**Two-axis attitude simulation turntable**

**Who needs it**
- Laboratories that test gyroscopes, inertial units and star trackers.
- They turn a tall article about a level pitch axis and about the table's own axis, through programmed positions, rates and oscillations.
- We build 12 a year, each ordered by one customer with his own article and fixture.

**Article**
- 100 kg with its fixture, up to 750 mm across and 950 mm high.
- Centre of mass anywhere from 160 mm above the table up to the crossing of the axes, and within 20 mm of the table's axis.
- 600 mm round table. Existing fixtures use M8 screws on eight radial lines, every 25 mm from 125 to 275 mm radius.
- 28 V, 10 A and 24 signal lines at the table.

**Motion**
- The axes cross inside the article's space. Both turn endlessly.
- Pitch 50 deg/s, table 200 deg/s.
- Starts and stops at 50 deg/s² in pitch and 100 deg/s² at the table.
- Position error up to 5 arc seconds per axis; axes square within 10 arc seconds.

**Safety**
- Both axes hold when power fails, even with an article that nobody has balanced.
- Both can be locked while people load the table.

**Site**
- Indoors, 15 to 30 °C, on a plain level floor.
- Machine and swept space within 2.2 x 2.2 m in plan and 2.6 m in height.
- Mass up to 1,700 kg without the article.
- A separate control cabinet supplies 310 V for motors, 24 V and the article's 28 V; 1,500 W in all.

**Cost**
- Works cost up to 60,000 euros without the cabinet. Twelve machines a year must carry any tooling.

---

**What 100 kg does far below the pitch axis**

The axes must cross inside a space 950 high, so the table lies well below the pitch axis. I put its face 535 mm below the crossing, in an opening 896 wide and 1,070 high from table to upper beam.

With its centre 160 above the table, the payload asks 100 x 9.81 x 0.375 = 368 N m of pitch. Lying on the table's face it asks 525 N m. When the frame is level, a load 20 mm off centre asks 20 N m of the table axis. These cases set the balance, the brakes and the motors.

**A closed frame between two uprights**

An arm held at one side would give free access. About 740 kg turns in pitch with the payload and all weights. Hung 674 mm from one bearing pair, that is 740 x 9.81 x 0.674 = 4.9 kN m. Two heads carry 3.6 kN each instead.

A U-shaped cradle open at the top leaves no beam for counterweights, and the table with its drive leaves about 110 kg m below the axis. The closed frame's top beam takes them at 645 mm, so about 170 kg does it: six steel blocks of 25 kg and round trim weights.

The spindle cover with its screw heads sweeps a radius of 998. With the deck at 217 and the pitch axis at 1,340, it clears the deck by 125.

**Balance by plates, not by current**

Holding 368 N m continuously would need far larger motors and eat into the 1,500 W. Six loose steel plates of 10.2 kg go onto the blocks in pairs. Each pair cancels 2 x 10.2 x 0.645 = 13 kg m; trim weights come off for the steps between. Six cancel 39 kg m, and the lowest payload needs 37.5. Unused plates wait on the left upright.

**Direct drives**

A geared drive would be cheaper per newton metre. But 5 arc seconds at a wheel radius of 200 mm is 0.005 mm, less than I can expect of backlash over years of oscillation. Both axes get frameless torque motors.

- Pitch: I estimate 290 kg m² with payload and all plates. 290 x 0.873 = 253 N m for 50 deg/s². Two motors, one per head, give 400 peak and 140 rated.
- Table: with a payload as wide as the table, 8 kg m² x 1.75 = 14 N m, plus 20 for the off-centre load and 2 for drag, is 36 N m. A uniform article 750 across makes it 10.5 kg m² and 40 N m. The motor gives 40 rated and 105 peak.

**One spindle design, three times**

All three joints share 7020 angular-contact pairs (100 x 150 x 24), clamp rings, an M95 locknut and a 50 mm bore. This spreads cost over 36 joints a year. The bore sets the size: it takes a 48 mm slip ring. Strength doesn't: the table's spindle bends most, and the payload's 631 N m with the frame level is 7 MPa on its 100/50 section.

The right pitch pair locates the axis. The aluminium frame outgrows the steel base by about 0.16 mm over 15 K, so the left pair can slide 1 mm each way.

The table's bearings carry the payload sideways when the frame is level: 981 N at 643 mm is 631 N m. With centres 116 apart, and no help counted from the bearings' slanted contact, this moment alone puts 5.4 kN on each bearing; at the pitch joints' 34 mm it would be 18.6 kN. So the table's pair is spread in a steel cartridge. Its load changes sides with pitch, so all its rings are light press fits.

**Squareness from ground shims**

The frame's three seats are milled in separate clampings. A 2 mm shim lies under each stub shaft and under the cartridge, ground as a wedge where needed. Ten arc seconds across 292 mm is 0.014 mm, which a grinder can hold. Each encoder has two opposed read heads on a 150 mm ring, which cancel the once-per-turn error from eccentricity.

**Holding and locking**

A spring-applied brake of 600 N m holds pitch, and one of 60 N m the table. A 12 mm pin on the left head locks the frame upright for loading or level for service. 100 kg suddenly let go on the table's rim asks 2 x 981 x 300 / 212 = 2,800 N of it. At 4,000 N and a lever of 7.5 mm the pin sees 177 MPa. A second pin keeps the table still while an article is bolted on.

**Materials and processes for twelve a year**

- Frame: A356, a cored sand casting with 17 mm walls, heat treated to T6. It parts at mid-depth, has 1 degree of draft, and milling is kept to seats, recesses, bores and access openings. In iron with the same walls it would weigh about 270 kg more and break the mass limit.
- Heads: sand-cast iron, alike but for their fittings and the left one's relief, so one pattern serves both.
- Base and uprights: welded S235 plate and box tube, stress relieved, then milled at the joints. Castings would need more patterns, which the cost aim rules out.
- Shafts: 42CrMo4, turned from quenched and tempered bar and ground.
- Table: stainless 304, 35 thick, milled and ground, since its working face stays bare.
- Covers: folded and welded sheet.

Motors, bearings, brakes, encoders, slip rings, connectors and index pins are bought.

**Cables through endless axes**

Each upright carries its own pitch motor's cable. The right one also carries the brakes' and the frame's power, the left one most feedback and signals. What the frame needs passes a slip ring inside each stub shaft, runs down the hollow side member and along the lower beam to the spindle cover. A third slip ring leads to a socket under a flush cap in the table. Behind each ring the cables are wound in a loop that gives 180 mm, so the ring can be drawn out and unplugged. Plugs are coded, so none fits a socket of another voltage.

**Assembly and service**

1. Level the base and bolt on the uprights.
2. Build both heads and the cartridge on the bench.
3. Fit the cartridge, the frame's cables and the heads to the frame.
4. Lower the whole onto the uprights. The heads have no dowels: they find the axis on shims ground to the measured gap and are tightened last.
5. Fit table and counterweights together, then trim the balance by motor current.

Access caps, side panels and hand-hole covers open the frame again.

**Check against the brief**

- Article 750 x 950: met, 896 x 1,070.
- 600 mm table with the M8 pattern: met, eight lines of seven threads.
- 100 kg, centre from 160 mm above the table to the crossing: met with the load plates, 39 kg m for 37.5. 20 mm off centre: met, 22 of 40 N m rated with drag.
- Crossing axes, endless turning: met, 535 mm above the table and with a slip ring in every joint.
- 50 and 200 deg/s: drives rated for both; to be tested under load.
- 50 deg/s²: met for starts and stops, 253 of 400 N m, or 273 with a load 20 mm off centre. With the load centred, the rated 140 N m allows about 28 deg/s² continuously. 100 deg/s² at the table: met, 40 of 105 N m peak.
- 5 and 10 arc seconds: not shown. The frame bends under table and payload as it tilts, and the encoders don't see that. It must be worked out before release and, if it is too much, the controller must correct the pitch angle for it; then both are to be tested by calibration.
- Holding without power: met, 600 against 525 N m, or 368 + 118 = 486 for the lowest payload with all trim weights off, and 60 against 20. Locks: met, 2,800 of 4,000 N at the pitch pin and about 100 N at the table's.
- 24 lines: met. 28 V, 10 A: open, as it takes the full rating of the 10 A rings; the maker must confirm that for a shaft warmed by its motor, or supply larger rings.
- Space: met, 1.90 x 2.00 m swept of 2.2 x 2.2, and 2.34 m high of 2.6.
- Mass: met. The planning figure is 1,300 kg; the pieces added up come nearer 1,480, of 1,700 allowed.
- 15 to 30 °C: met for growth, 0.16 of 1 mm. Plain level floor: met with four levelling feet; tipping takes 1,480 x 9.81 x 0.413 = 6.0 kN m, and the pitch brake gives 0.6.
- 1,500 W: to be tested. Motion, brakes and article take about 770 W, and winding losses come on top. Whether these stay within the other 730 W has to be calculated first, from the motors' resistances.
- Cost: not costed. Shared joints, one head pattern and welded uprights serve it, but the 60,000 euros stay open until castings, patterns and bought parts are quoted for twelve a year.

Trade-offs I accept:

- The tall uprights on an open base sway along the pitch axis at an estimated 9 Hz with 100 kg, low for such a machine. With the frame upright neither drive rocks them; with it level the table's torque can. The axes turn at 0.56 Hz at most, but it must be measured. If the sway shows in the position error, the base needs a plate under its tubes.
- The motors can't hold an unbalanced 100 kg on the table's face, so the load must be balanced before the pin is drawn. Someone will forget, so each time the pin has been drawn the controller first tilts the frame slowly, 10 degrees to either side of upright. Half the difference between the two holding torques is the imbalance; a load off centre cancels out. One forgotten pair of plates gives 13 x 9.81 x 0.174 = 22 N m. Above 15 N m the frame goes back upright and the brake drops. The motors can do this even with 100 kg on the table's face: 525 x 0.174 = 91 N m, and 20 for a load off centre, of 140 rated. If the pin is drawn with the frame level, the frame first comes slowly upright. Article and load plates are changed only upright, so at worst all trim weights are off, about 12 kg m: 12 x 9.81 = 118 N m, and 20 off centre. If it asks more than 200 N m, the brake drops. The check must still be tried before release, with a load left unbalanced on purpose.
- The frame's thick seats at the hubs and the cartridge are hard to feed. The foundry sets chills there and X-rays the first casting.
- Square cut edges on deck, tubes, ribs and outer walls could cut hands and shins, so all free edges of the welded base and uprights are rounded to 1.5 mm. This costs some hours a machine.

design.py (build123d, millimetres) builds the pieces and their assembly, and ends with product, the parts list, where each made piece names the folder of its shop programs. Its other words: bodies: what moves as one, the first standing still; joins: how the copies of a body hold; joints: a tree, each at 0 in the pose drawn; after: joints that move first; holds_by: the pair that keeps a setting, or hand, or load; stops: copies that meet at the end of a range; cables: drawn only; order: each copy with the way it comes from, and how far; show: about six seconds of the product at work; carries: the load of its use; yearly: how many are made in a year; spec: the ratings, loads, sizes and flows of such a product; drives: what moves each axis; tools: tool points with their payload; tolerances: datums, sizes and fits that matter, by piece. Part 1 of 4:

FILE: design.py
"""Two-axis attitude simulation turntable: a closed frame pitches between two uprights and carries a 600 mm table. Both axes are direct drives."""
import math
from functools import cache
from typing import NamedTuple

from build123d import *


# ---------------------------------------------------------------- sizes: base, a steel weldment
BASE_L, BASE_W, DECK_TOP, DECK_T = 1570, 906, 217, 12.7
TUBE_H, TUBE_WALL, TUBE_R = 107.95, 7.938, 14
END_TUBE_W, END_TUBE_X, MID_TUBE_W = 241.3, 637, 196.85
PLATE_T, RIB_T = 9.53, 12.7  # aprons and column walls; ribs
EDGE_R = 1.5  # of the free edges on base and uprights, which would cut hands and shins if left square
APRON_Y = (-448, 0, 448)  # the middle row
APRON_H, APRON_HORN = 104, 60  # the horn follows the tube's corner for so many degrees
PAD_W, PAD_T, PAD_X = 174, 35, 698
PAD_WINDOW, SOLE_WINDOW = (76, 760, 30), (100, 260, 30)  # width, length, corner
FOOT_PAD_W, FOOT_PAD_T, FOOT_X, FOOT_Y = 76, 25.4, 696, 413
FOOT_D, FOOT_H, FOOT_STUD, FOOT_STUD_L, FOOT_NUT_H = 86, 60, 20, 32, 10
FOOT_FLATS, FOOT_FLATS_H = 75, 20
TUBE_Z = DECK_TOP - DECK_T - TUBE_H / 2
FOOT_PAD_Z = TUBE_Z - TUBE_H / 2 - FOOT_PAD_T

# ---------------------------------------------------------------- sizes: uprights, steel weldments
COLUMN_X, COLUMN_T, COLUMN_W, COLUMN_TOP = 705, 156, 330, 972
SOLE_T, CAP_PLATE_T, SHIM_T = 33, 22, 3  # pads, soles and column tops lose 3 to 5 to the mill after welding
RIB_X, RIB_FOOT, RIB_TOE, RIB_TIP, RIB_TOP = 36, 278, 8, 6, 964
SOLE_SCREW_X, SOLE_SCREW_Y, SOLE_DOWEL_Y = 67, (243, 412), 330
SOLE_DOWEL_DEPTH, SOLE_SLOT_L = 16, 13  # one dowel places an upright, the other lines it up in a slot
CABLE_WAY = (56, 130, 20)  # slot through column top, shim and head foot: width, length, corner
PANEL_Z, PANEL, PANEL_WINDOW, PANEL_SCREWS = 385, (170, 130, 4.76), (130, 90), (152, 112)
RECEPTACLE_X, RECEPTACLE_Y = 32, -12
EARTH_Y = 85  # earth stud, above the panel's middle
PARK_X, PARK_Z, PARKED = -60, (602, 849), 3  # two stacks of load plates wait on the left upright's outer wall
SOLE_Z = DECK_TOP + PAD_T
WALL_Z = SOLE_Z + SOLE_T
WALL_H = COLUMN_TOP - CAP_PLATE_T - WALL_Z

# ---------------------------------------------------------------- sizes: the spindle that all three joints share
# Along a joint, z = 0 is the motor-side face of the bearing pair and +z points toward the motor.
BEARING_D, BEARING_OD, BEARING_B, BALL_D, BALLS = 100, 150, 24, 15, 20  # 7020 angular contact
INNER_SHOULDER_D, OUTER_SHOULDER_D = 114, 138
SLIP_FIT = 0.04  # comes off a shaft or spigot
STUB_FIT, SPINDLE_FIT, CARTRIDGE_FIT = "js5", (-0.007, 0.003), (-0.011, 0.001)  # tolerances of the ground bearing seats
PRESS_FIT = 0.01  # of the table's bearing rings: their load changes sides as the frame pitches, so none has play
FLOAT = 1  # of the left bearing pair, each way, for the frame's growth and the uprights' spacing
SPIGOT_PLAY = 0.16  # in the milled bores of frame and table
SEAT_SHIM_T, CLOCKING_D = 2, 10.5  # between the frame and each joint lies a shim; there the dowels only clock, and leave the spigot's play for truing
NECK_D, LABYRINTH_D, LIP_T, LABYRINTH_H, LABYRINTH_GAP = 160, 162, 8, 10, 2
FLANGE_D, FLANGE_T = 200, 24
CLAMP_OD, CLAMP_T, CLAMP_SPIGOT, CLAMP_PCD = 186, 8, 1, 170
HUB_NOSE, HUB_FLANGE_D, HUB_SEAT, HUB_PILOT_D, ROTOR_PCD = 17, 150, 27, 120, 136
KEY_W, KEY_H, KEY_L, KEY_DEPTH, KEY_Z = 16, 10, 45, 6, 29  # DIN 6885 A, of a smaller section than a solid shaft takes
HUB_KEYWAY = 4.3
NUT_THREAD, NUT_PITCH, NUT_OD, NUT_H, RELIEF_D, RELIEF_W = 95, 2, 125, 20, 92, 4  # precision locknut
NUT_LIP, NUT_SLIT, NUT_SLIT_D, NUT_PCD = 7, 1, 120, 110  # three screws spread its slit and jam the thread
COLLAR_D, TAIL_D, BORE_D = 80, 70, 50
CIRCLIP_T, CIRCLIP_GROOVE_D, CIRCLIP_SLOT, CIRCLIP_B = 2.5, 67, 2.65, 6.6  # DIN 471, 70 x 2.5
CIRCLIP_LUG, CIRCLIP_GAP, CIRCLIP_HOLE = (6, 8.1), 7.7, 3
END_TURNS, STATOR_RIM, AIR_GAP, STATOR_PLAY, STATOR_SCREW_ANGLE = 10, 4, 1, 0.06, 75
STATOR_SEAT = HUB_SEAT - 1  # the stator slides in its seat and is screwed to the end plate, clear of this shoulder
END_PLATE_T, END_RECESS, END_BORE, END_SPIGOT = 23, 12, 82, 9
POST_R, MOTOR_SOCKET_ANGLE = 86, 270
SOCKET_D, SMALL_SOCKET_D, SOCKET_L, PLUG_WALL, PLUG_L = 16, 12, 10, 2, 34  # M16 x 0.75 and M12 x 1 coded circular plugs
SCALE_D, SCALE_ID, SCALE_T, SCALE_PCD, SCALE_SEAT = 150, 130, 10, 140, 6
ENCODER_HUB_D, ENCODER_HUB_L, ENCODER_SET_Z = 90, 24, 18
READ_HEAD, READ_GAP, READ_ANGLES, READ_SCREWS, RISER_T = (17, 36, 14), 0.8, (135, 315), 24, 6
BRAKE_SEAT, BRAKE_HUB_D, BRAKE_BORE, BRAKE_GAP = 2, 88, 96, 0.4  # a brake is centred by a recess in the end plate, and drawn released
RING_D, RING_L, RING_COLLAR, RING_SCREWS, RING_ANGLES = 90, 24, 2, 32, (225, 315)  # slip ring: its fixed head, outside the shaft
RING_PILOT_D, RING_STUB, RING_SEAT = 52, 20, 22
RING_CAN, RING_CORE, RING_LEADS = (48, 140), (30, 130), (-11, 12)  # inside the shaft: 8 rings at 4.5 pitch, 36 at 1.8, and two bearings
LOOP_L, LOOP_TURNS, LOOP_RAMP, LOOP_FLARE = 190, 2.5, 90, 65  # service loop of the cables behind a slip ring
RING_SET_Z, ARM_T, ARM_W = 6, 1.52, 20
ARM_EYE_D, POST_PAST = 14, 5  # the torque arm's eyes lie loose round two standoffs, which reach past it
BOARD, BOARD_HOLES, BOARD_Y, BOARD_POST = (76, 40, 1.6), (68, 32), 100, 10
BOARD_TRUNK, BOARD_HEADS, BOARD_SENSOR = (-12, 14), ((-18, -14), (0, -14)), (17, -14)  # middles of the board's sockets
TRUNK_D, TRUNK_CLIP_X, TRUNK_POST = 6, 58, 40
CLIP_W, CLIP_T, CLIP_BEND, CLIP_HOLE, CLIP_LEG, CLIP_END = 10, 1.2, 1, 4.4, 8, 5  # nylon P-clips; leg: from the cable's side to the screw
GLAND_THREAD, GLAND_PITCH, GLAND_STUB, GLAND_H = 12, 1.5, 8, 22


class Drive(NamedTuple):
    """What differs between the pitch joints and the table joint."""
    stator_d: float
    rotor_d: float
    stack: float
    spread: float  # between the two bearings
    plate_d: float
    plate_pcd: float
    rotor_screw: float
    trunk_x: float  # of the clip, on the side that the trunk cable comes from
    grip: float = 0  # interference of the bearings' rings

    journal_d = property(lambda d: BEARING_D + d.grip)
    seat_d = property(lambda d: BEARING_OD - d.grip)
    stack_end = property(lambda d: HUB_SEAT + d.stack)
    face = property(lambda d: d.stack_end + END_TURNS)
    deck = property(lambda d: d.face + END_PLATE_T)  # outer face of the end plate
    collar_end = property(lambda d: d.deck + 2)
    shoulder = property(lambda d: -2 * BEARING_B - d.spread)
    mouth = property(lambda d: d.shoulder - LIP_T - LABYRINTH_H)
    room_d = property(lambda d: d.stator_d - 2 * STATOR_RIM)
    socket_r = property(lambda d: d.stator_d / 2 - 15)


PITCH = Drive(stator_d=250, rotor_d=186, stack=50, spread=10, plate_d=282, plate_pcd=266, rotor_screw=60, trunk_x=TRUNK_CLIP_X)
TURN = Drive(stator_d=210, rotor_d=156, stack=40, spread=92, plate_d=254, plate_pcd=238, rotor_screw=50, trunk_x=-TRUNK_CLIP_X, grip=PRESS_FIT)


class Brake(NamedTuple):
    """What differs between the two spring-applied brakes."""
    d: float
    length: float
    flange: float
    discs: float  # length of the pack
    hub: float
    key: float
    pcd: float
    screw: int
    sink: float  # of the screw heads
    socket_angle: float

    screws = property(lambda b: ring(b.pcd, 6, 30))
    coil_z = property(lambda b: b.flange + b.discs)
    socket = property(lambda b: Location(radial(b.d / 2 + 2 + SOCKET_L, (b.coil_z + b.length) / 2, b.socket_angle)))


PITCH_BRAKE = Brake(d=190, length=110, flange=10, discs=46, hub=55, key=KEY_L, pcd=170, screw=8, sink=0, socket_angle=305)
TURN_BRAKE = Brake(d=150, length=38, flange=6, discs=8, hub=35, key=32, pcd=138, screw=5, sink=5.5, socket_angle=343)
TALL_RISER_T = RISER_T + TURN_BRAKE.hub  # the table's encoder lies behind its brake
LONG_POST, BRAKE_POST, COVER_POST, CAP_POST = 105, 40, 135, 80  # M6 hexagon standoffs
ENCODER_TAIL = LONG_POST - POST_PAST - RING_L - RING_COLLAR  # of a shaft beyond the end plate
BRAKE_TAIL = PITCH_BRAKE.length - BRAKE_SEAT + BRAKE_POST - POST_PAST - RING_L - RING_COLLAR

# ---------------------------------------------------------------- sizes: heads and end covers
AXIS_Z, HEAD_CORNER, HEAD_PAD_CORNER = 1340, 68, 134
HEAD_DROP = AXIS_Z - COLUMN_TOP - SHIM_T
HEAD_IN, HEAD_OUT = PITCH.mouth, PITCH.mouth + COLUMN_T
HEAD_MID = (HEAD_IN + HEAD_OUT) / 2
JOINT_X = COLUMN_X - HEAD_MID
HEAD_SOLE, POCKET_R, POCKET_DEPTH = 22, 8.5, 34
SIDE_POCKET, OUTER_POCKET = (129, 168), (220, 130)
HEAD_SCREW_PITCH, HEAD_SCREW_Y, OUTER_SCREW_Y, HEAD_SCREW_INSET = 47, 149, 55, 17
HEAD_WALL, HEAD_HUB_D, CHAMBER_W, CHAMBER_ARC, CHAMBER_HORN = 18, 196, 224, 140, -68  # cored hollows
HEAD_CABLE, HEAD_CABLE_D = (95, -126), 32  # a plug passes beside the other cable
TOOLING_HOLE, TOOLING_HOLE_D = (86, -91), 12
HOME_GLAND = (86, -132)
COVER_W, COVER_T, COVER_CORNER, COVER_LOW_CORNER, COVER_FLANGE_T, COVER_SEAM = 306, 1.9, 63, 127, 4.76, 0.1
COVER_END_RIGHT, COVER_END_LEFT, COVER_BEND_R = 966, 932, 2
COVER_SCREW_R, COVER_SCREW_Y = 159.5, 60

# ---------------------------------------------------------------- sizes: frame, a cored aluminium casting; origin where the axes cross
FRAME_X, FRAME_TOP, FRAME_BOTTOM, FRAME_Y, FRAME_R = 552, 755, -825, 140, 85
OPEN_X, OPEN_TOP, OPEN_BOTTOM, OPEN_R = 448, 535, -625, 35
DRAFT, CAST_R = 1, 10
BAND_Z, BAND_Y, BAND_SLOPE = 149, 150, 8
SWELL_X, SWELL_Y, SWELL_TOP_X, SWELL_LOW_X = 152, 158, 266, 246
FRAME_WALL, SEAT_WALL, BULKHEAD = 17, 30, 12
HUB_CELL_Z, TOP_CELL_X, SPINDLE_CELL_X = 135, 155, 180
SIDE_PORT, SIDE_PORT_X, BEAM_PORT = (36, 170), 493, (110, 170)  # through the bulkheads
BOSS_H, BOSS_D, BOSS_R = 3, 204, 2.2
SPIGOT_D, SPIGOT_L, HUB_PCD, SHAFT_CUP_D, SHAFT_CUP_L = 140, 22, 176, 90, 85
ACCESS_D, CAP_D, CAP_T, CAP_PCD = 215, 212, 6.35, 116
RECESS_Z, RECESS, RECESS_DEPTH, WINDOW, SIDE_PANEL_T = 366, (140, 404), 7, (96, 360), 3.04
SIDE_SCREW_Y, SIDE_SCREW_Z = 60, (-186, -62, 62, 186)
FRAME_CABLE_D, CLIP_Y, STUB_CLIP_Z, CLIP_Z = 7, 26, -50, (-210, -370, -530)  # two cables a side are clipped to stub shaft, side member and lower beam
HAND_X, HAND_HOLE_D, HAND_SEAT_D, HAND_PCD = 330, 90, 130, 114  # hand holes under the lower beam's clips
LIFT_X, LIFT_PAD = 400, (50, 230)  # seats of the M16 eye bolts that the frame is slung by
HUB_X = FRAME_X + BOSS_H
UNDER_Z = FRAME_BOTTOM - BOSS_H
WEIGHT, WEIGHT_PITCH, WEIGHT_INSET, WEIGHT_SINK = (244, 210, 64), 322, 13, 11  # the thickness balances the empty table
WEIGHT_Z, WEIGHT_Y = (FRAME_TOP + OPEN_TOP) / 2, FRAME_Y + BOSS_H
WEIGHT_DOWEL, WEIGHT_DOWEL_DEPTH, WEIGHT_LIFT_X = (70, 55), 12, 55  # a block hangs on two dowels, and is slung by two M8 eye bolts
HOLD_X, HOLD_Z, HOLD_SEAT = 405, (-55, 5), (20, 7)  # under the outer weights, screws in cast recesses hold the frame down on the router
TRIM_OUTER, TRIM_INNER, LOAD_PLATE_T = 105, 58, 25.4
LARGE_TRIM, SMALL_TRIM, BRIGHT_TRIM = (75, 30), (56, 35), (80, 50)

# ---------------------------------------------------------------- sizes: table axis
TABLE_D, TABLE_T, TABLE_FACE, TABLE_ANGLE, TABLE_PCD = 600, 35, -535, -10, 174  # thickness: the thickest plate, milled and ground on both faces
TABLE_ROWS, TABLE_RADII = 8, range(125, 276, 25)
TABLE_SPIGOT_D, TABLE_SPIGOT_L, TABLE_BORE, CENTRE_CAP_D, CENTRE_CAP_T, CENTRE_CAP_PCD = 120, 7, 62, 90, 4.76, 76
CARTRIDGE_NOSE_D, CARTRIDGE_D, CARTRIDGE_FLANGE_D, CARTRIDGE_FLANGE_T, CARTRIDGE_PCD, CARTRIDGE_STEP = 200, 230, 292, 18, 272, -14
CARTRIDGE_BORE, CARTRIDGE_LAND = 133.35, 6  # between the bearings the tube's own bore stays
TOP_HOLE_D, TOP_CAP_PCD, CORNER_HOLE, CORNER_HOLE_D = 214, 181, 118, 30
BUSH_L, BUSH_FLANGE, BUSH_GRIP, BUSH_WAY = 34, (36, 3), 0.4, 4.5  # split rubber bushes in the corner holes
SPINDLE_MOUTH = (32, 22)  # the bore narrows under the table's socket
SPINDLE_COVER_W, SPINDLE_COVER_GAP = 304, 0.5
SPINDLE_COVER_H = SEAT_SHIM_T + CARTRIDGE_FLANGE_T + COVER_POST + COVER_T - SPINDLE_COVER_GAP
TURN_Z = UNDER_Z - SEAT_SHIM_T - CARTRIDGE_FLANGE_T + TURN.face
SPINDLE_TOP = TURN_Z - (TABLE_FACE - TABLE_T)
RECEPTACLE_D, RECEPTACLE_BACK_D, RECEPTACLE_FLANGE, RECEPTACLE_SCREWS = 34.9, 31, 39.7, 31.75  # MIL-DTL-38999, shell 21
RECEPTACLE_T, RECEPTACLE_BACK, RECEPTACLE_L, DUST_CAP = 3, 9, 22.5, (42, 32)

# ---------------------------------------------------------------- sizes: home switch under the right hub; stow pins at the rear
FLAG, FLAG_R, FLAG_SCREWS = (34, 30, 22), 115, 16
HOME_ARM, HOME_W, HOME_FOOT, HOME_FOOT_T, HOME_ARM_T, HOME_TOP, HOME_SCREWS = 66, 40, 44, 12, 14, -136, 22
SWITCH, SWITCH_X, SWITCH_SCREWS = (32, 20, 8), 46, 14
# The stow pins bear 4,000 N across their gap (180 MPa in bending). 100 kg let go on the table's rim ask 2,800 N of the pitch pin without the brake.
PIN_THREAD, PIN_PITCH, PIN_D, PIN_TRAVEL, PIN_BODY, PIN_HEX, PIN_AF, PIN_KNOB = 20, 1.5, 12, 12, 33, 10, 22, (33, 32)
STOW_W, STOW_FOOT_T, STOW_PIN_H, STOW_NOSE, STOW_SCREWS, STOW_GAP, STOW_PLAY = 60, 12, 44, 17, 40, 3, 1
PITCH_STOW, TABLE_STOW = (48, 96), (96,)  # of each bracket: its rows of screws, behind its nose
STOW_UPHILL, STOW_GLAND = 38, (50, 77)  # the pitch bracket from the middle of the left head's rear slope; the gland in the bracket's coordinates
STOW_BLOCK, STOW_BLOCK_END, STOW_BLOCK_SCREWS, STOW_BLOCK_SINK = (26, 108, 46), 18, (38, 78), 11  # end and screws: from the pin's hole
STOW_SEAT_X, STOW_SEAT, STOW_ANGLES = 547, (60, 126), (0, 90)  # the frame stows upright for the article and its load plates, and level for work on trim weights and spindle
STOW_HOLE_D, STOW_HOLE_L = PIN_D + STOW_PLAY, PIN_TRAVEL - STOW_GAP + 1
TABLE_STOW_R = SWELL_Y + BOSS_H + STOW_PIN_H
TABLE_STOW_Z = TABLE_FACE - TABLE_T - STOW_GAP
REAR_GLAND = (-50, -700)

# ---------------------------------------------------------------- holes, and other features that many pieces have
COARSE = {3: 0.5, 4: 0.7, 5: 0.8, 6: 1, 8: 1.25, 10: 1.5, 12: 1.75, 16: 2, 20: 2.5}
CLEAR = {3: 3.4, 4: 4.5, 5: 5.5, 6: 6.6, 8: 9, 10: 11, 12: 13.5, 16: 17.5}
LEAD_IN, DOWEL_D, SUNK = 0.5, 10, 2.24  # SUNK: an ISO 10642 head, in diameters
UP = (Align.CENTER, Align.CENTER, Align.MIN)
DOWN = (Align.CENTER, Align.CENTER, Align.MAX)


class Holes(NamedTuple):
    """Like holes in a face whose z points out of the metal. Threads are drawn at the major diameter."""
    face: Plane
    spots: list
    d: float
    depth: float
    kind: str = "drilled"  # or "tapped", "reamed"
    through: bool = False
    seat: tuple = None  # counterbore: diameter, depth
    sink: float = 0  # countersink's diameter
    fine: float = 0  # pitch of a fine thread

    pitch = property(lambda h: h.fine or COARSE[h.d])
    core = property(lambda h: round(h.d - h.pitch + 0.01, 1) if h.kind == "tapped" else h.d - 0.2 * (h.kind == "reamed"))
    drilled = property(lambda h: h.depth if h.through or h.kind == "drilled" else h.depth + (2.5 * h.pitch if h.kind == "tapped" else 1.5))
    point = property(lambda h: h.core / 2 / math.tan(math.radians(59)))
    mouth = property(lambda h: h.sink or (h.d + 2 * LEAD_IN) * (h.kind == "reamed"))

    def places(self, up=0):
        return [Location(self.face) * Pos(u, v, up) for u, v in self.spots]


def hole_shape(h):
    r = h.d / 2
    top = [(h.seat[0] / 2, 0), (h.seat[0] / 2, -h.seat[1]), (r, -h.seat[1])] if h.seat else [(h.mouth / 2, 0), (r, r - h.mouth / 2)] if h.mouth else [(r, 0)]
    full = h.drilled if h.kind == "reamed" else h.depth
    pilot = [(h.core / 2, -full), (h.core / 2, -h.drilled)] if h.drilled > full else []
    end = [(0, -full)] if h.through else [*pilot, (0, -h.drilled - h.point)]
    with BuildPart() as hole:
        revolve(half_section([(0, 0), *top, (r, -full), *end]), Axis.Z)
    return hole.part


def drill(*groups):
    """Cuts these holes in the piece that is being built."""
    if groups:
        add([at * shape for h in groups for shape in [hole_shape(h)] for at in h.places()], mode=Mode.SUBTRACT)


def half_section(points):
    with BuildSketch(Plane.XZ) as section:
        Polygon(*points, align=None)
    return section.sketch


def stepped(outside, inside, edge=LEAD_IN, sharp=()):
    """Half section of a turned piece. outside, inside: z, diameter, z, diameter, ..., z, with z rising. Outer corners are chamfered, except at the z of sharp."""
    def run(steps):
        return [(steps[k] / 2, steps[k + way]) for k in range(1, len(steps), 2) for way in (-1, 1)]
    corners, points = [Vector(*p) for p in run(outside) + run(inside)[::-1]], []
    for a, b, c in zip(corners[-1:] + corners[:-1], corners, corners[1:] + corners[:1]):
        cut = min(edge, 0.45 * (b - a).length, 0.45 * (c - b).length)
        if (b - a).cross(c - b).Z > 0 and b.X > 0 and cut > 0.2 and b.Y not in sharp:
            points += [b + (a - b).normalized() * cut, b + (c - b).normalized() * cut]
        else:
            points.append(b)
    return [(round(p.X, 4), round(p.Y, 4)) for p in points]


def polar(r, angle):
    return r * math.cos(math.radians(angle)), r * math.sin(math.radians(angle))


def ring(pcd, count, start=0):
    return [polar(pcd / 2, start + 360 * k / count) for k in range(count)]


def corners(length, width, x=0, y=0):
    return [(x + i * length / 2, y + j * width / 2) for i, j in ((-1, -1), (1, -1), (1, 1), (-1, 1))]


def top(z):
    return Plane.XY.offset(z)


def under(z):
    """A face that looks down; its x is the piece's x, its y the piece's -y."""
    return Plane((0, 0, z), (1, 0, 0), (0, 0, -1))


def flipped(spots):
    return [(x, -y) for x, y in spots]


def radial(r, z, angle):
    return Plane((*polar(r, angle), z), (0, 0, 1), (*polar(1, angle), 0))


def clearance(face, spots, screw, depth, **more):
    return Holes(face, spots, CLEAR[screw], depth, through=True, **more)


CENTRE = [(0, 0)]


# ================================================================ base
def round_rims(piece):
    """Rounds the edges of both end faces of the piece that is being built."""
    rims = piece.edges().group_by(Axis.Z)
    fillet(rims[0] + rims[-1], EDGE_R)


def make_deck():
    with BuildPart() as deck:
        with BuildSketch():
            RectangleRounded(BASE_L, BASE_W, 6)
        extrude(amount=DECK_T)
        round_rims(deck)
    return deck.part


def box_tube(width):
    with BuildPart() as tube:
        with BuildSketch():
            RectangleRounded(width, TUBE_H, TUBE_R)
            RectangleRounded(width - 2 * TUBE_WALL, TUBE_H - 2 * TUBE_WALL, TUBE_R - TUBE_WALL, mode=Mode.SUBTRACT)
        extrude(amount=BASE_W / 2, both=True)
        round_rims(tube)
    return tube.part


def make_end_tube():
    return box_tube(END_TUBE_W)


def make_middle_tube():
    return box_tube(MID_TUBE_W)


APRON_L = END_TUBE_X - END_TUBE_W / 2 - MID_TUBE_W / 2
APRON_X = MID_TUBE_W / 2 + APRON_L / 2


def make_apron():
    """Stands between two tubes under the deck; y = 0 is its upper edge."""
    x, horn = APRON_L / 2, polar(TUBE_R, APRON_HORN)
    with BuildPart() as apron:
        with BuildSketch():
            with BuildLine():
                foot = Polyline((0, -APRON_H), (x, -APRON_H), (x, -TUBE_R))
                nose = TangentArc(foot @ 1, (x + TUBE_R - horn[0], horn[1] - TUBE_R), tangent=(0, 1))
                Polyline(nose @ 1, ((nose @ 1).X, 0), (0, 0))
                mirror(about=Plane.YZ)
            make_face()
        extrude(amount=PLATE_T)
        fillet(apron.edges().filter_by(Axis.X).group_by(Axis.Y)[0], EDGE_R)
    return apron.part


SOLE_SCREWS = [(x, s * y) for x in (-SOLE_SCREW_X, SOLE_SCREW_X) for y in SOLE_SCREW_Y for s in (-1, 1)]
SOLE_DOWELS = [(-SOLE_SCREW_X, -SOLE_DOWEL_Y), (-SOLE_SCREW_X, SOLE_DOWEL_Y)]
PAD_HOLES = [Holes(top(PAD_T), SOLE_SCREWS, 16, 22, "tapped"), Holes(top(PAD_T), SOLE_DOWELS, DOWEL_D, 15, "reamed")]


def make_pad():
    with BuildPart() as pad:
        with BuildSketch():
            RectangleRounded(PAD_W, BASE_W, 6)
            RectangleRounded(*PAD_WINDOW, mode=Mode.SUBTRACT)
        extrude(amount=PAD_T)
        drill(*PAD_HOLES)
    return pad.part


FOOT_PAD_HOLES = [Holes(top(FOOT_PAD_T), CENTRE, FOOT_STUD, FOOT_PAD_T, "tapped", True)]


def make_foot_pad():
    with BuildPart() as pad:
        with BuildSketch():
            RectangleRounded(FOOT_PAD_W, FOOT_PAD_W, 8)
        extrude(amount=FOOT_PAD_T)
        fillet(pad.edges().group_by(Axis.Z)[0], EDGE_R)
        drill(*FOOT_PAD_HOLES)
    return pad.part


FOOT_RELIEF = (FOOT_STUD - 4, 4)
FOOT_SECTION = stepped([0, FOOT_D, FOOT_H - FOOT_RELIEF[1], FOOT_RELIEF[0], FOOT_H, FOOT_STUD, FOOT_H + FOOT_STUD_L], [0, 0, FOOT_H + FOOT_STUD_L], 2)


def make_foot():
    with BuildPart() as foot:
        revolve(half_section(FOOT_SECTION), Axis.Z)
        with Locations(*[(0, s * (FOOT_FLATS + FOOT_D) / 2, FOOT_H) for s in (-1, 1)]):
            Box(FOOT_D, FOOT_D, FOOT_FLATS_H, align=DOWN, mode=Mode.SUBTRACT)  # spanner flats
    return foot.part


# ================================================================ uprights; +x of sole, top and shim points outboard
SOLE_HOLES = [clearance(under(0), flipped(SOLE_SCREWS), 16, SOLE_T), Holes(under(0), flipped(SOLE_DOWELS[:1]), DOWEL_D, SOLE_DOWEL_DEPTH, "reamed")]


def make_sole():
    with BuildPart() as sole:
        with BuildSketch():
            RectangleRounded(PAD_W, BASE_W, 6)
            with Locations((COLUMN_X - PAD_X, 0)):
                RectangleRounded(*SOLE_WINDOW, mode=Mode.SUBTRACT)
        extrude(amount=SOLE_T)
        with BuildSketch():
            with Locations(SOLE_DOWELS[1]):
                SlotOverall(SOLE_SLOT_L, DOWEL_D, rotation=90)
        extrude(amount=SOLE_DOWEL_DEPTH, mode=Mode.SUBTRACT)
        chamfer(sole.edges(Select.LAST).group_by(Axis.Z)[0], LEAD_IN)
        fillet(sole.edges().group_by(Axis.Z)[-1], EDGE_R)
        drill(*SOLE_HOLES)
    return sole.part


def column_wall(width):
    with BuildSketch() as wall:
        Rectangle(width, WALL_H, align=(Align.CENTER, Align.MIN))
    return wall.sketch


def make_inner_wall():
    with BuildPart() as wall:
        extrude(column_wall(COLUMN_W), PLATE_T)
        fillet(wall.edges().filter_by(Axis.Y).group_by(Axis.Z)[0], EDGE_R)
    return wall.part


LOAD_PLATE_SCREWS = [(TRIM_INNER, 0), (-TRIM_OUTER, 0)]
OUTER_WALL_HOLES = [Holes(top(PLATE_T), corners(*PANEL_SCREWS, y=PANEL_Z - WALL_Z) + [(0, PANEL_Z + EARTH_Y - WALL_Z)], 5, PLATE_T, "tapped", True),
                    Holes(top(PLATE_T), [(PARK_X, z + u - WALL_Z) for z in PARK_Z for u, _ in LOAD_PLATE_SCREWS], 8, PLATE_T, "tapped", True)]


def make_outer_wall():
    with BuildPart() as wall:
        extrude(column_wall(COLUMN_W), PLATE_T)
        fillet(wall.edges().filter_by(Axis.Y).group_by(Axis.Z)[-1], EDGE_R)
        with BuildSketch():
            with Locations((0, PANEL_Z - WALL_Z)):
                RectangleRounded(*PANEL_WINDOW, 10)
        extrude(amount=PLATE_T, mode=Mode.SUBTRACT)
        drill(*OUTER_WALL_HOLES)
    return wall.part


def make_end_wall():
    with BuildPart() as wall:
        extrude(column_wall(COLUMN_T - 2 * PLATE_T), PLATE_T)
    return wall.part


def make_rib():
    with BuildPart() as rib:
        with BuildSketch() as outline:
            Polygon((0, 0), (RIB_FOOT, 0), (RIB_FOOT, RIB_TOE), (RIB_TIP, RIB_TOP - WALL_Z), (0, RIB_TOP - WALL_Z), align=None)
            fillet([v for v in outline.vertices() if min(v.X, v.Y) > 1], 2 * EDGE_R)
        extrude(amount=RIB_T)
        rims = rib.edges().group_by(Axis.Z)
        fillet([e for e in rims[0] + rims[-1] if min(e.center().X, e.center().Y) > 0.1], EDGE_R)  # not where it is welded
    return rib.part


# No dowel fixes a head: it comes down on the frame's stub shaft, finds the axis within its screws' play, and is tightened last.
SIDE_SCREWS = [(k * HEAD_SCREW_PITCH, s * HEAD_SCREW_Y) for s in (-1, 1) for k in (-1, 0, 1)]
HEAD_SCREWS = SIDE_SCREWS + [(COLUMN_T / 2 - HEAD_SCREW_INSET, s * OUTER_SCREW_Y) for s in (-1, 1)]
CABLE_WAY_X = -12
COLUMN_TOP_HOLES = [Holes(top(CAP_PLATE_T), HEAD_SCREWS, 12, CAP_PLATE_T, "tapped", True)]


def column_top_outline():
    with BuildSketch() as outline:
        RectangleRounded(COLUMN_T, COLUMN_W, EDGE_R)
        with Locations((CABLE_WAY_X, 0)):
            RectangleRounded(*CABLE_WAY, mode=Mode.SUBTRACT)
    return outline.sketch


def make_column_top():
    with BuildPart() as plate:
        extrude(column_top_outline(), CAP_PLATE_T)
        drill(*COLUMN_TOP_HOLES)
    return plate.part


def make_shim():
    """Ground to the gap that is measured under the head, so that tightening the screws doesn't strain the bearings."""
    with BuildPart() as shim:
        extrude(column_top_outline(), SHIM_T)
        drill(clearance(top(SHIM_T), HEAD_SCREWS, 12, SHIM_T))
    return shim.part


RECEPTACLE_SPOTS = [(s * RECEPTACLE_X, RECEPTACLE_Y) for s in (-1, 1)]
PANEL_HOLES = [Holes(top(PANEL[2]), [p for at in RECEPTACLE_SPOTS for p in corners(RECEPTACLE_SCREWS, RECEPTACLE_SCREWS, *at)], 3, PANEL[2], "tapped", True)]


def make_connector_panel():
    with BuildPart() as panel:
        with BuildSketch():
            RectangleRounded(*PANEL[:2], 4)
            with Locations(*RECEPTACLE_SPOTS):
                Circle(RECEPTACLE_BACK_D / 2 + 0.65, mode=Mode.SUBTRACT)
        extrude(amount=PANEL[2])
        drill(clearance(top(PANEL[2]), corners(*PANEL_SCREWS), 5, PANEL[2]), *PANEL_HOLES)
    return panel.part


# ================================================================ head: x across, y up, z along the pitch axis
HALF = COLUMN_W / 2
POCKET_FLOOR = HEAD_SOLE - HEAD_DROP
HEAD_FOOT = Plane((0, -HEAD_DROP, HEAD_MID), (0, 0, 1), (0, -1, 0))
CLAMP_SCREWS = ring(CLAMP_PCD, 6)
COVER_SCREWS = [p for a, b in corners(2 * COVER_SCREW_R, 2 * COVER_SCREW_Y) for p in ((a, b), (b, a))]
HOME_SCREW_Y = HOME_TOP - HOME_ARM_T + HOME_FOOT - 9
HOME_SCREW_SPOTS = [(s * HOME_SCREWS / 2, HOME_SCREW_Y) for s in (-1, 1)]
SLOPE_OUT, SLOPE_UP = Vector(*polar(1, 135)), Vector(*polar(1, 45))  # of the left head's rear slope
STOW_NOSE_Z = STOW_SEAT_X + STOW_BLOCK[2] + STOW_GAP - JOINT_X
STOW_SLOPE = Plane(SLOPE_OUT * (HALF + HEAD_CORNER) / math.sqrt(2) + SLOPE_UP * STOW_UPHILL + (0, 0, STOW_NOSE_Z), -SLOPE_UP, SLOPE_OUT)
STOW_SPOT = tuple(STOW_SLOPE.from_local_coords((0, 0, STOW_PIN_H)))[:2]  # where the pin points at the frame


def stow_screws(rows):
    return [(s * STOW_SCREWS / 2, y) for y in rows for s in (-1, 1)]


def gland_hole(face, spot, depth, through=True):
    return Holes(face, [spot], GLAND_THREAD, depth, "tapped", through, fine=GLAND_PITCH)


def plate_screws(drive):
    return ring(drive.plate_pcd, 8, 22.5)


HEAD_CABLE_HOLES = Holes(top(PITCH.face), [(s * HEAD_CABLE[0], HEAD_CABLE[1]) for s in (-1, 1)], HEAD_CABLE_D, PITCH.face - HEAD_OUT + POCKET_DEPTH + 20, through=True, sink=HEAD_CABLE_D + 2 * LEAD_IN)
HEAD_HOLES = [
    Holes(top(CLAMP_SPIGOT), CLAMP_SCREWS, 6, 11, "tapped"),
    Holes(top(PITCH.face), plate_screws(PITCH), 6, 14, "tapped"),
    Holes(top(PITCH.face), COVER_SCREWS, 3, 7, "tapped"),
    Holes(under(HEAD_IN), flipped([TOOLING_HOLE]), TOOLING_HOLE_D, 10),
    clearance(HEAD_FOOT, flipped(HEAD_SCREWS), 12, HEAD_SOLE)]
RIGHT_HEAD_HOLES = [Holes(under(HEAD_IN), flipped(HOME_SCREW_SPOTS), 6, 10, "tapped"), gland_hole(under(HEAD_IN), *flipped([HOME_GLAND]), HEAD_WALL + 1)]
LEFT_HEAD_HOLES = [Holes(STOW_SLOPE, stow_screws(PITCH_STOW), 8, 16, "tapped"), gland_hole(STOW_SLOPE, STOW_GLAND, GLAND_STUB + 3, False),
                   Holes(STOW_SLOPE, [STOW_GLAND], 8, 48, through=True)]
HEAD_SEATS = [HEAD_IN, LABYRINTH_D, HEAD_IN + LABYRINTH_H, OUTER_SHOULDER_D, PITCH.shoulder, BEARING_OD, CLAMP_SPIGOT, HEAD_HUB_D + 8, STATOR_SEAT, PITCH.stator_d, PITCH.face]


def octagon(half, corner, low_corner):
    return [(low_corner, -half), (half, -low_corner), (half, corner), (corner, half), (-corner, half), (-half, corner), (-half, -low_corner), (-low_corner, -half)]


def head_outline(foot=HEAD_DROP, crown=0):
    return [(HALF, -foot), (HALF, HEAD_CORNER), (HEAD_CORNER, HALF + crown), (-HEAD_CORNER, HALF + crown), (-HALF, HEAD_CORNER), (-HALF, -foot)]


@cache
def head_hollow(foot=HEAD_DROP):
    """What the core leaves: the winding room with a ring groove round the bearing boss, and the cable chamber with its way through the foot."""
    start, end = HEAD_IN + HEAD_WALL, HEAD_OUT - POCKET_DEPTH - 14
    with BuildPart() as chamber:
        with BuildSketch(top(start)) as low:
            with Locations((0, POCKET_FLOOR)):
                Rectangle(CHAMBER_W, CHAMBER_HORN - POCKET_FLOOR, align=(Align.CENTER, Align.MIN))
            Circle(CHAMBER_ARC, mode=Mode.SUBTRACT)
            fillet(low.vertices(), 7)
        extrude(amount=end - start)
        fillet(chamber.edges().filter_by(Plane.XY), 5)
    with BuildPart() as horns:
        with BuildSketch(top(start + 1)) as high:
            with Locations((0, CHAMBER_HORN)):
                Rectangle(CHAMBER_W - 4, CHAMBER_ARC, align=(Align.CENTER, Align.MAX))
            Circle(HEAD_HUB_D / 2 + 6, mode=Mode.SUBTRACT)
            fillet(high.vertices(), 8)
        extrude(amount=40)
        fillet(horns.edges().filter_by(Plane.XY), 6)
    with BuildPart() as hollow:
        with BuildSketch(Plane.XZ) as groove:
            Polygon((HEAD_HUB_D / 2, start + 2), (PITCH.room_d / 2, start + 2), (PITCH.room_d / 2, HUB_SEAT), (HEAD_HUB_D / 2, HUB_SEAT), align=None)
            fillet(groove.vertices().group_by(Axis.Y)[0], 8)
        revolve(axis=Axis.Z)
        add([chamber.part, horns.part])
        with BuildSketch(HEAD_FOOT.offset(foot - HEAD_DROP)):
            with Locations((CABLE_WAY_X, 0)):
                RectangleRounded(*CABLE_WAY)
        extrude(amount=-(foot + POCKET_FLOOR + 12))
    return hollow.part


@cache
def head_body():
    with BuildPart() as head:
        with BuildSketch(top(HEAD_IN)):
            Polygon(*head_outline(), align=None)
        extrude(amount=COLUMN_T)
        with BuildSketch(top(HEAD_OUT)):  # seat of the end cover
            Polygon(*octagon(HALF, HEAD_CORNER, HEAD_PAD_CORNER), align=None)
        extrude(amount=PITCH.face - HEAD_OUT)
        for side in (-1, 1):  # screw pockets
            with BuildSketch(Plane((side * HALF, POCKET_FLOOR + SIDE_POCKET[1] / 2, HEAD_MID), (0, 0, 1), (side, 0, 0))):
                RectangleRounded(*SIDE_POCKET, POCKET_R)
            extrude(amount=-POCKET_DEPTH, mode=Mode.SUBTRACT)
        with BuildSketch(top(HEAD_OUT)):
            with Locations((0, POCKET_FLOOR + OUTER_POCKET[1] / 2)):
                RectangleRounded(*OUTER_POCKET, POCKET_R)
        extrude(amount=-POCKET_DEPTH, mode=Mode.SUBTRACT)
        revolve(half_section(head_bore()), Axis.Z, mode=Mode.SUBTRACT)
        add(head_hollow(), mode=Mode.SUBTRACT)
        drill(HEAD_CABLE_HOLES, *HEAD_HOLES)
    return head.part


def head_bore():
    """Labyrinth, bearing seat and stator seat, with their lead-ins."""
    r = [d / 2 for d in HEAD_SEATS[1::2]]
    z, c = HEAD_SEATS[::2], LEAD_IN
    return [(0, z[0]), (r[0] + c, z[0]), (r[0], z[0] + c), (r[0], z[1]), (r[1], z[1]), (r[1], z[2]), (r[2], z[2]), (r[2], z[3] - c), (r[2] + c, z[3]),
            (r[3], z[3]), (r[3], z[4]), (r[4], z[4]), (r[4], z[5] - c), (r[4] + c, z[5]), (0, z[5])]


def make_left_head():
    with BuildPart() as head:
        add(head_body())
        with Locations((0, 0, PITCH.shoulder)):
            Cylinder(BEARING_OD / 2, FLOAT, align=DOWN, mode=Mode.SUBTRACT)
        drill(*LEFT_HEAD_HOLES)
    return head.part


def make_right_head():
    with BuildPart() as head:
        add(head_body())
        drill(*RIGHT_HEAD_HOLES)
    return head.part


# ================================================================ end covers: flange, two folded walls and an end, welded
COVER_OUTLINE = octagon(COVER_W / 2, COVER_CORNER, COVER_LOW_CORNER)
COVER_Z = PITCH.face + COVER_FLANGE_T
COVER_FLANGE_HOLES = [clearance(top(COVER_FLANGE_T), COVER_SCREWS, 3, COVER_FLANGE_T)]


def cover_outline(inset=0):
    with BuildSketch() as outline:
        Polygon(*COVER_OUTLINE, align=None)
        if inset:
            offset(amount=-inset, kind=Kind.INTERSECTION)
        fillet(outline.vertices(), max(COVER_BEND_R + COVER_T - inset, COVER_BEND_R))
    return outline.sketch


def make_cover_flange():
    inside = cover_outline(COVER_T + 4)
    with BuildPart() as flange:
        with BuildSketch():
            Polygon(*octagon(HALF, HEAD_CORNER, HEAD_PAD_CORNER), align=None)
            add(inside, mode=Mode.SUBTRACT)
        extrude(amount=COVER_FLANGE_T)
        drill(*COVER_FLANGE_HOLES)
    return flange.part


def cover_length(end):
    return end - JOINT_X - COVER_Z - COVER_T


def cover_wall(end):
    outside, inside = cover_outline(), cover_outline(COVER_T)
    with BuildPart() as wall:
        with BuildSketch():
            add(outside)
            add(inside, mode=Mode.SUBTRACT)
            with Locations((COVER_SEAM / 2, 0)):
                Rectangle(COVER_W, 2 * COVER_W, align=(Align.MAX, Align.CENTER), mode=Mode.SUBTRACT)
        extrude(amount=cover_length(end))
    return wall.part


def make_right_cover_wall():
    return cover_wall(COVER_END_RIGHT)


def make_left_cover_wall():
    return cover_wall(COVER_END_LEFT)


def make_cover_end():
    with BuildPart() as end:
        extrude(cover_outline(), COVER_T)
    return end.part


# ================================================================ frame
def side_face(side, x):
    """Looks outboard; its x runs along the frame's depth and its y up."""
    return Plane((side * x, 0, 0), (0, side, 0), (side, 0, 0))


def weight_face(side):
    return Plane((0, side * WEIGHT_Y, WEIGHT_Z), (-side, 0, 0), (0, side, 0))


SIDES = (1, -1)  # right, left
HUB_SCREWS, HUB_DOWELS = ring(HUB_PCD, 12, 15), ring(HUB_PCD, 2, 30)
WEIGHT_SCREWS = [(i * (WEIGHT[0] / 2 - WEIGHT_INSET), j * (WEIGHT[1] / 2 - WEIGHT_INSET)) for i in (-1, 0, 1) for j in (-1, 1)]
SIDE_PANEL_SCREWS = [(s * SIDE_SCREW_Y, z) for s in (-1, 1) for z in SIDE_SCREW_Z]
CARTRIDGE_SCREWS, CARTRIDGE_DOWELS = ring(CARTRIDGE_PCD, 8, 22.5), ring(CARTRIDGE_PCD, 2, 45)
CORNER_HOLES = [(CORNER_HOLE, -CORNER_HOLE), (-CORNER_HOLE, -CORNER_HOLE), (-CORNER_HOLE, CORNER_HOLE)]
FLAG_SPOTS = [(s * FLAG_SCREWS / 2, -FLAG_R) for s in (-1, 1)]
REAR_FACE = Plane((0, SWELL_Y + BOSS_H, 0), (-1, 0, 0), (0, 1, 0))
BEAM_Z, REAR_PAD = (OPEN_BOTTOM + FRAME_BOTTOM) / 2, (290, 180)  # the datum for milling, and the stow bracket's seat
RECESS_X = FRAME_X - RECESS_DEPTH
STOW_FACES = [side_face(-1, STOW_SEAT_X) * Rot(0, 0, a) * Pos(*STOW_SPOT) for a in STOW_ANGLES]  # each with its origin under the pin's hole
STOW_BLOCK_Y = STOW_BLOCK_END - STOW_BLOCK[1] / 2
STOW_SEAT_AT = (STOW_BLOCK[0] / 2 + 4 - STOW_SEAT[0] / 2, STOW_BLOCK_Y)  # it runs out at the rear edge
STOW_BLOCK_SPOTS = [(0, -y) for y in STOW_BLOCK_SCREWS]
WEIGHT_DOWELS = [(s * WEIGHT_DOWEL[0], WEIGHT_DOWEL[1]) for s in (-1, 1)]
CLIP_X, CLIP_ROOF, HAND_Z = OPEN_X + FRAME_WALL, OPEN_BOTTOM - FRAME_WALL, FRAME_BOTTOM + RECESS_DEPTH
CLIP_SCREW_X = FRAME_CABLE_D / 2 + CLIP_LEG
CLIP_SCREWS = [s * (CLIP_Y - CLIP_SCREW_X) for s in (-1, 1)]
HAND_SPOTS, HAND_SCREWS = [(s * HAND_X, 0) for s in SIDES], ring(HAND_PCD, 4, 45)
HOLD_SPOTS = [(s * HOLD_X, z) for s in SIDES for z in HOLD_Z]
HOLD_HOLES = [clearance(weight_face(side).offset(-HOLD_SEAT[1]), HOLD_SPOTS, 6, FRAME_WALL + BOSS_H - HOLD_SEAT[1]) for side in SIDES]
FRAME_HOLES = [
    *[h for side in SIDES for h in (
        clearance(side_face(side, HUB_X), HUB_SCREWS, 12, SEAT_WALL),
        Holes(side_face(side, HUB_X), HUB_DOWELS, CLOCKING_D, 15),
        Holes(side_face(side, RECESS_X), [(y, z + s * RECESS_Z) for s in (-1, 1) for y, z in SIDE_PANEL_SCREWS], 4, FRAME_WALL - RECESS_DEPTH, "tapped", True),
        Holes(side_face(side, CLIP_X), [(y, z) for z in CLIP_Z for y in CLIP_SCREWS], 4, 9, "tapped"),
        Holes(under(CLIP_ROOF), [(side * HAND_X, y) for y in CLIP_SCREWS], 4, 9, "tapped"),
        Holes(under(HAND_Z), [(side * HAND_X + x, y) for x, y in HAND_SCREWS], 4, FRAME_WALL - RECESS_DEPTH, "tapped", True),
        Holes(weight_face(side), [(x + k * WEIGHT_PITCH, z) for k in (-1, 0, 1) for x, z in WEIGHT_SCREWS], 8, 14, "tapped"),
        Holes(weight_face(side), [(x + k * WEIGHT_PITCH, z) for k in (-1, 0, 1) for x, z in WEIGHT_DOWELS], DOWEL_D, WEIGHT_DOWEL_DEPTH, "reamed"))],
    Holes(top(FRAME_TOP + BOSS_H), [(s * LIFT_X, 0) for s in SIDES], 16, FRAME_WALL + BOSS_H, "tapped", True),
    Holes(side_face(1, HUB_X), FLAG_SPOTS, 5, 12, "tapped"),
    Holes(under(UNDER_Z), CARTRIDGE_SCREWS, 10, 20, "tapped"),
    Holes(under(UNDER_Z), CARTRIDGE_DOWELS, CLOCKING_D, 15),
    *[Holes(Plane(at), STOW_BLOCK_SPOTS, 10, 17, "tapped") for at in STOW_FACES],
    Holes(REAR_FACE, [(x, TABLE_STOW_Z - y) for x, y in stow_screws(TABLE_STOW)], 8, FRAME_WALL + BOSS_H, "tapped", True),
    gland_hole(REAR_FACE, (-REAR_GLAND[0], REAR_GLAND[1]), FRAME_WALL + BOSS_H)]


def frame_outline(inset=0):
    with BuildSketch(Plane.XZ) as outline:
        with Locations((0, (FRAME_TOP + FRAME_BOTTOM) / 2)):
            RectangleRounded(2 * (FRAME_X - inset), FRAME_TOP - FRAME_BOTTOM - 2 * inset, FRAME_R - inset)
        with Locations((0, (OPEN_TOP + OPEN_BOTTOM) / 2)):
            RectangleRounded(2 * (OPEN_X + inset), OPEN_TOP - OPEN_BOTTOM + 2 * inset, OPEN_R + inset, mode=Mode.SUBTRACT)
    return outline.sketch

@cache
def frame_skin():
    """The frame's outside. It parts at y = 0, and both halves have draft."""
    reach = SWELL_Y + 2
    with BuildPart() as half:
        extrude(frame_outline(), reach, dir=(0, 1, 0))
        draft([f for f in half.faces() if abs(f.normal_at().Y) < 0.5], Plane.XZ.reverse(), DRAFT)
    with BuildPart() as relief:
        Box(3 * FRAME_X, FRAME_Y, -3 * FRAME_BOTTOM, align=(Align.CENTER, Align.MIN, Align.CENTER))
        with BuildSketch(Plane.YZ):  # bands at the hubs
            Polygon((FRAME_Y, -BAND_Z - BAND_SLOPE), (BAND_Y, -BAND_Z), (BAND_Y, BAND_Z), (FRAME_Y, BAND_Z + BAND_SLOPE), align=None)
        extrude(amount=1.5 * FRAME_X, both=True)
        fillet([e for e in relief.edges().filter_by(Axis.X) if abs(abs(e.center().Z) - BAND_Z - BAND_SLOPE) < 1e-3], 4)
        for z, x in ((FRAME_BOTTOM - 5, SWELL_LOW_X), (OPEN_BOTTOM + 5, SWELL_TOP_X)):  # swell round the table's spindle
            with BuildSketch(top(z)):
                Polygon((-x, FRAME_Y), (x, FRAME_Y), (SWELL_X, SWELL_Y), (-SWELL_X, SWELL_Y), align=None)
        loft(ruled=True)
    with BuildPart() as skin:
        add(half.part)
        add(relief.part, mode=Mode.INTERSECT)
        mirror(about=Plane.XZ)
    return skin.part


def frame_cell(x0, x1, z0, z1, depth):
    """One cored room between bulkheads, with round corners."""
    band = frame_outline(FRAME_WALL)
    with BuildSketch(Plane.XZ) as plan:
        with Locations(((x0 + x1) / 2, (z0 + z1) / 2)):
            Rectangle(x1 - x0, z1 - z0)
    shape = plan.sketch & band
    sharp = [v for v in shape.vertices() if any(abs(c - e) < 1e-3 for c, e in ((v.X, x0), (v.X, x1), (v.Z, z0), (v.Z, z1)))]
    with BuildPart() as cell:
        extrude(shape, depth, both=True)
        fillet(cell.edges().filter_by(Plane.XZ), CAST_R)
        extrude(shape.face().fillet_2d(CAST_R - 2, sharp), depth + 1, both=True, mode=Mode.INTERSECT)
    return cell.part


@cache
def frame_hollow(past=0, stock=0):
    """The cored inside: eight rooms, the ports between them, and the openings to the outside, which the core prints lengthen by past. The access openings are cast with stock."""
    depth, far = FRAME_Y - FRAME_WALL, 2 * FRAME_X
    gap = BULKHEAD
    right = [frame_cell(0, HUB_X - SEAT_WALL - 3, -HUB_CELL_Z, HUB_CELL_Z, BAND_Y - FRAME_WALL),
             frame_cell(TOP_CELL_X + gap, far, HUB_CELL_Z + gap, far, depth),
             frame_cell(SPINDLE_CELL_X + gap, far, -far, -HUB_CELL_Z - gap, depth)]
    middle = [frame_cell(-TOP_CELL_X, TOP_CELL_X, 0, far, depth),
              frame_cell(-SPINDLE_CELL_X, SPINDLE_CELL_X, UNDER_Z + SEAT_WALL, 0, SWELL_Y - FRAME_WALL)]
    with BuildPart() as half:
        add(right)
        for z in (-1, 1):
            with BuildSketch(top(z * (HUB_CELL_Z + gap / 2))):
                with Locations((SIDE_PORT_X, 0)):
                    SlotOverall(SIDE_PORT[1], SIDE_PORT[0], rotation=90)
            extrude(amount=2 * gap, both=True)
            with BuildSketch(side_face(1, FRAME_X + past)):
                with Locations((0, z * RECESS_Z)):
                    RectangleRounded(*WINDOW, 20)
            extrude(amount=-(past + FRAME_WALL + 10))
        for x, z in ((TOP_CELL_X, WEIGHT_Z), (SPINDLE_CELL_X, BEAM_Z)):
            with BuildSketch(side_face(1, x + gap / 2)):
                with Locations((0, z)):
                    SlotOverall(BEAM_PORT[1], BEAM_PORT[0])
            extrude(amount=2 * gap, both=True)
        with BuildSketch(side_face(1, OPEN_X - past)):
            Circle(ACCESS_D / 2 - stock)
        extrude(amount=past + FRAME_WALL + 10)
        with BuildSketch(under(FRAME_BOTTOM - past)):
            with Locations((HAND_X, 0)):
                Circle(HAND_HOLE_D / 2)
        extrude(amount=-(past + FRAME_WALL + 10))
    with BuildPart() as hollow:
        add([half.part, half.part.mirror(Plane.YZ), *middle])
        with BuildSketch(top(OPEN_BOTTOM + past)):
            Circle(TOP_HOLE_D / 2)
        extrude(amount=-(past + FRAME_WALL + 10))
    return hollow.part


def frame_pads(stock=0):
    """The raised seats that are milled: hubs with the flag's tab, weights, cartridge, stow bracket and eye bolts."""
    sunk, pads = 7, []
    for side in SIDES:
        with BuildSketch(side_face(side, HUB_X + stock)) as boss:
            Circle(BOSS_D / 2)
            if side > 0:
                with Locations((0, -FLAG_R + 10)):
                    RectangleRounded(FLAG[1] + 4, FLAG[2] + 24, 4)
        with BuildSketch(weight_face(side).offset(stock)) as seats:
            with GridLocations(WEIGHT_PITCH, 0, 3, 1):
                RectangleRounded(WEIGHT[0] - 4, WEIGHT[1] - 4, 6)
        pads += [boss.sketch, seats.sketch]
    with BuildSketch(under(UNDER_Z - stock)) as seat:
        RectangleRounded(SPINDLE_COVER_W, SPINDLE_COVER_W, 4)
    with BuildSketch(REAR_FACE.offset(stock)) as rear:
        with Locations((0, BEAM_Z)):
            RectangleRounded(*REAR_PAD, 6)
    with BuildSketch(top(FRAME_TOP + BOSS_H + stock)) as lifting:
        with GridLocations(2 * LIFT_X, 0, 2, 1):
            RectangleRounded(*LIFT_PAD, 10)
    with BuildPart() as raised:
        for sketch in (*pads, seat.sketch, rear.sketch, lifting.sketch):
            extrude(sketch, -(stock + sunk))
    return raised.part


def frame_casting(raised):
    skin = frame_skin()
    with BuildPart() as recess:
        Cone(HOLD_SEAT[0] / 2, HOLD_SEAT[0] / 2 + 1, 2 * HOLD_SEAT[1], align=UP)
        fillet(recess.edges().group_by(Axis.Z)[0], BOSS_R)
    with BuildPart() as casting:
        add(skin)
        add(raised)
        fillet([e for e in casting.edges(Select.NEW) if all(max(skin.distance_to(e @ t), raised.distance_to(e @ t)) < 1e-4 for t in (0.02, 0.5, 0.98))], BOSS_R)
        with Locations(*[at for h in HOLD_HOLES for at in h.places()]):
            add(recess.part, mode=Mode.SUBTRACT)
    return casting.part


def seat_bore(d, depth):
    return [(0, 0), (d / 2 + 2 * LEAD_IN, 0), (d / 2, -2 * LEAD_IN), (d / 2, -depth), (0, -depth)]


def make_frame():
    with BuildPart() as hub_seat:
        revolve(half_section(seat_bore(SPIGOT_D, SEAT_WALL)), Axis.Z)
        with Locations((0, 0, -SEAT_WALL)):
            Cylinder(FLANGE_D / 2, 8, align=DOWN)  # seat of the screw heads
    with BuildPart() as cartridge_seat:
        revolve(half_section(seat_bore(CARTRIDGE_D, SEAT_WALL + 1)), Axis.Z)
    with BuildPart() as frame:
        add(frame_casting(frame_pads()))
        add(frame_hollow(), mode=Mode.SUBTRACT)
        for side in SIDES:
            with Locations(side_face(side, HUB_X)):
                add(hub_seat.part, mode=Mode.SUBTRACT)
            with BuildSketch(side_face(side, RECESS_X)):
                with GridLocations(0, 2 * RECESS_Z, 1, 2):
                    RectangleRounded(*RECESS, POCKET_R)
            extrude(amount=2 * RECESS_DEPTH, mode=Mode.SUBTRACT)
        for at in STOW_FACES:
            with BuildSketch(Plane(at)):
                with Locations(STOW_SEAT_AT):
                    RectangleRounded(*STOW_SEAT, POCKET_R)
            extrude(amount=2 * RECESS_DEPTH, mode=Mode.SUBTRACT)
        with BuildSketch(under(HAND_Z)):
            with Locations(*HAND_SPOTS):
                Circle(HAND_SEAT_D / 2)
        extrude(amount=2 * RECESS_DEPTH, mode=Mode.SUBTRACT)
        with Locations(under(UNDER_Z)):
            add(cartridge_seat.part, mode=Mode.SUBTRACT)
        drill(Holes(under(UNDER_Z), CORNER_HOLES, CORNER_HOLE_D, SEAT_WALL + 6, through=True, sink=CORNER_HOLE_D + 2 * LEAD_IN), *HOLD_HOLES, *FRAME_HOLES)
    return frame.part


def make_side_panel():
    with BuildPart() as panel:
        with BuildSketch():
            RectangleRounded(RECESS[0] - 2, RECESS[1] - 2, POCKET_R - 1)
        extrude(amount=SIDE_PANEL_T)
        drill(clearance(top(SIDE_PANEL_T), SIDE_PANEL_SCREWS, 4, SIDE_PANEL_T))
    return panel.part


def make_hand_hole_cover():
    with BuildPart() as cover:
        Cylinder(HAND_SEAT_D / 2 - 1, SIDE_PANEL_T, align=UP)
        drill(clearance(top(SIDE_PANEL_T), HAND_SCREWS, 4, SIDE_PANEL_T))
    return cover.part


def seat_shim(d, bore, screws, screw, dowels):
    """Ground to measure, as a wedge where need be, from an autocollimator's reading with the joint in place."""
    with BuildPart() as shim:
        with BuildSketch():
            Circle(d / 2)
            Circle(bore / 2 + LEAD_IN, mode=Mode.SUBTRACT)
        extrude(amount=SEAT_SHIM_T)
        drill(clearance(top(SEAT_SHIM_T), screws, screw, SEAT_SHIM_T), clearance(top(SEAT_SHIM_T), dowels, DOWEL_D, SEAT_SHIM_T))
    return shim.part


def make_hub_shim():
    """The two bring both stub shafts onto one line."""
    return seat_shim(FLANGE_D, SPIGOT_D, HUB_SCREWS, 12, HUB_DOWELS)


def make_cartridge_shim():
    """Sets the table's axis square to the pitch axis, and through it."""
    return seat_shim(CARTRIDGE_FLANGE_D, CARTRIDGE_D, CARTRIDGE_SCREWS, 10, CARTRIDGE_DOWELS)


CAP_SCREWS = ring(CAP_PCD, 4)
ACCESS_CAP_HOLES = [clearance(top(CAP_T), CAP_SCREWS, 6, CAP_T, sink=SUNK * 6)]


def make_access_cap():
    with BuildPart() as cap:
        Cylinder(CAP_D / 2, CAP_T, align=UP)
        drill(*ACCESS_CAP_HOLES)
    return cap.part


WEIGHT_HOLES = [clearance(top(WEIGHT[2]), WEIGHT_SCREWS, 8, WEIGHT[2], seat=(14.5, WEIGHT_SINK)),
                Holes(top(WEIGHT[2]), [(s * x, 0) for x in (TRIM_INNER, TRIM_OUTER) for s in (-1, 1)], 8, 20, "tapped"),
                Holes(under(0), flipped(WEIGHT_DOWELS), CLOCKING_D, 20, sink=CLOCKING_D + 2),
                Holes(Plane((0, WEIGHT[1] / 2, WEIGHT[2] / 2), (1, 0, 0), (0, 1, 0)), [(s * WEIGHT_LIFT_X, 0) for s in (-1, 1)], 8, 16, "tapped")]


def make_counterweight():
    with BuildPart() as weight:
        Box(*WEIGHT, align=UP)
        chamfer(weight.edges().group_by(Axis.Z)[-1], 1)
        drill(*WEIGHT_HOLES)
    return weight.part


LOAD_PLATE_HOLES = [clearance(top(LOAD_PLATE_T), LOAD_PLATE_SCREWS, 8, LOAD_PLATE_T, sink=SUNK * 8),
                    Holes(top(LOAD_PLATE_T), [(-x, y) for x, y in LOAD_PLATE_SCREWS], 8, LOAD_PLATE_T, "tapped", True)]
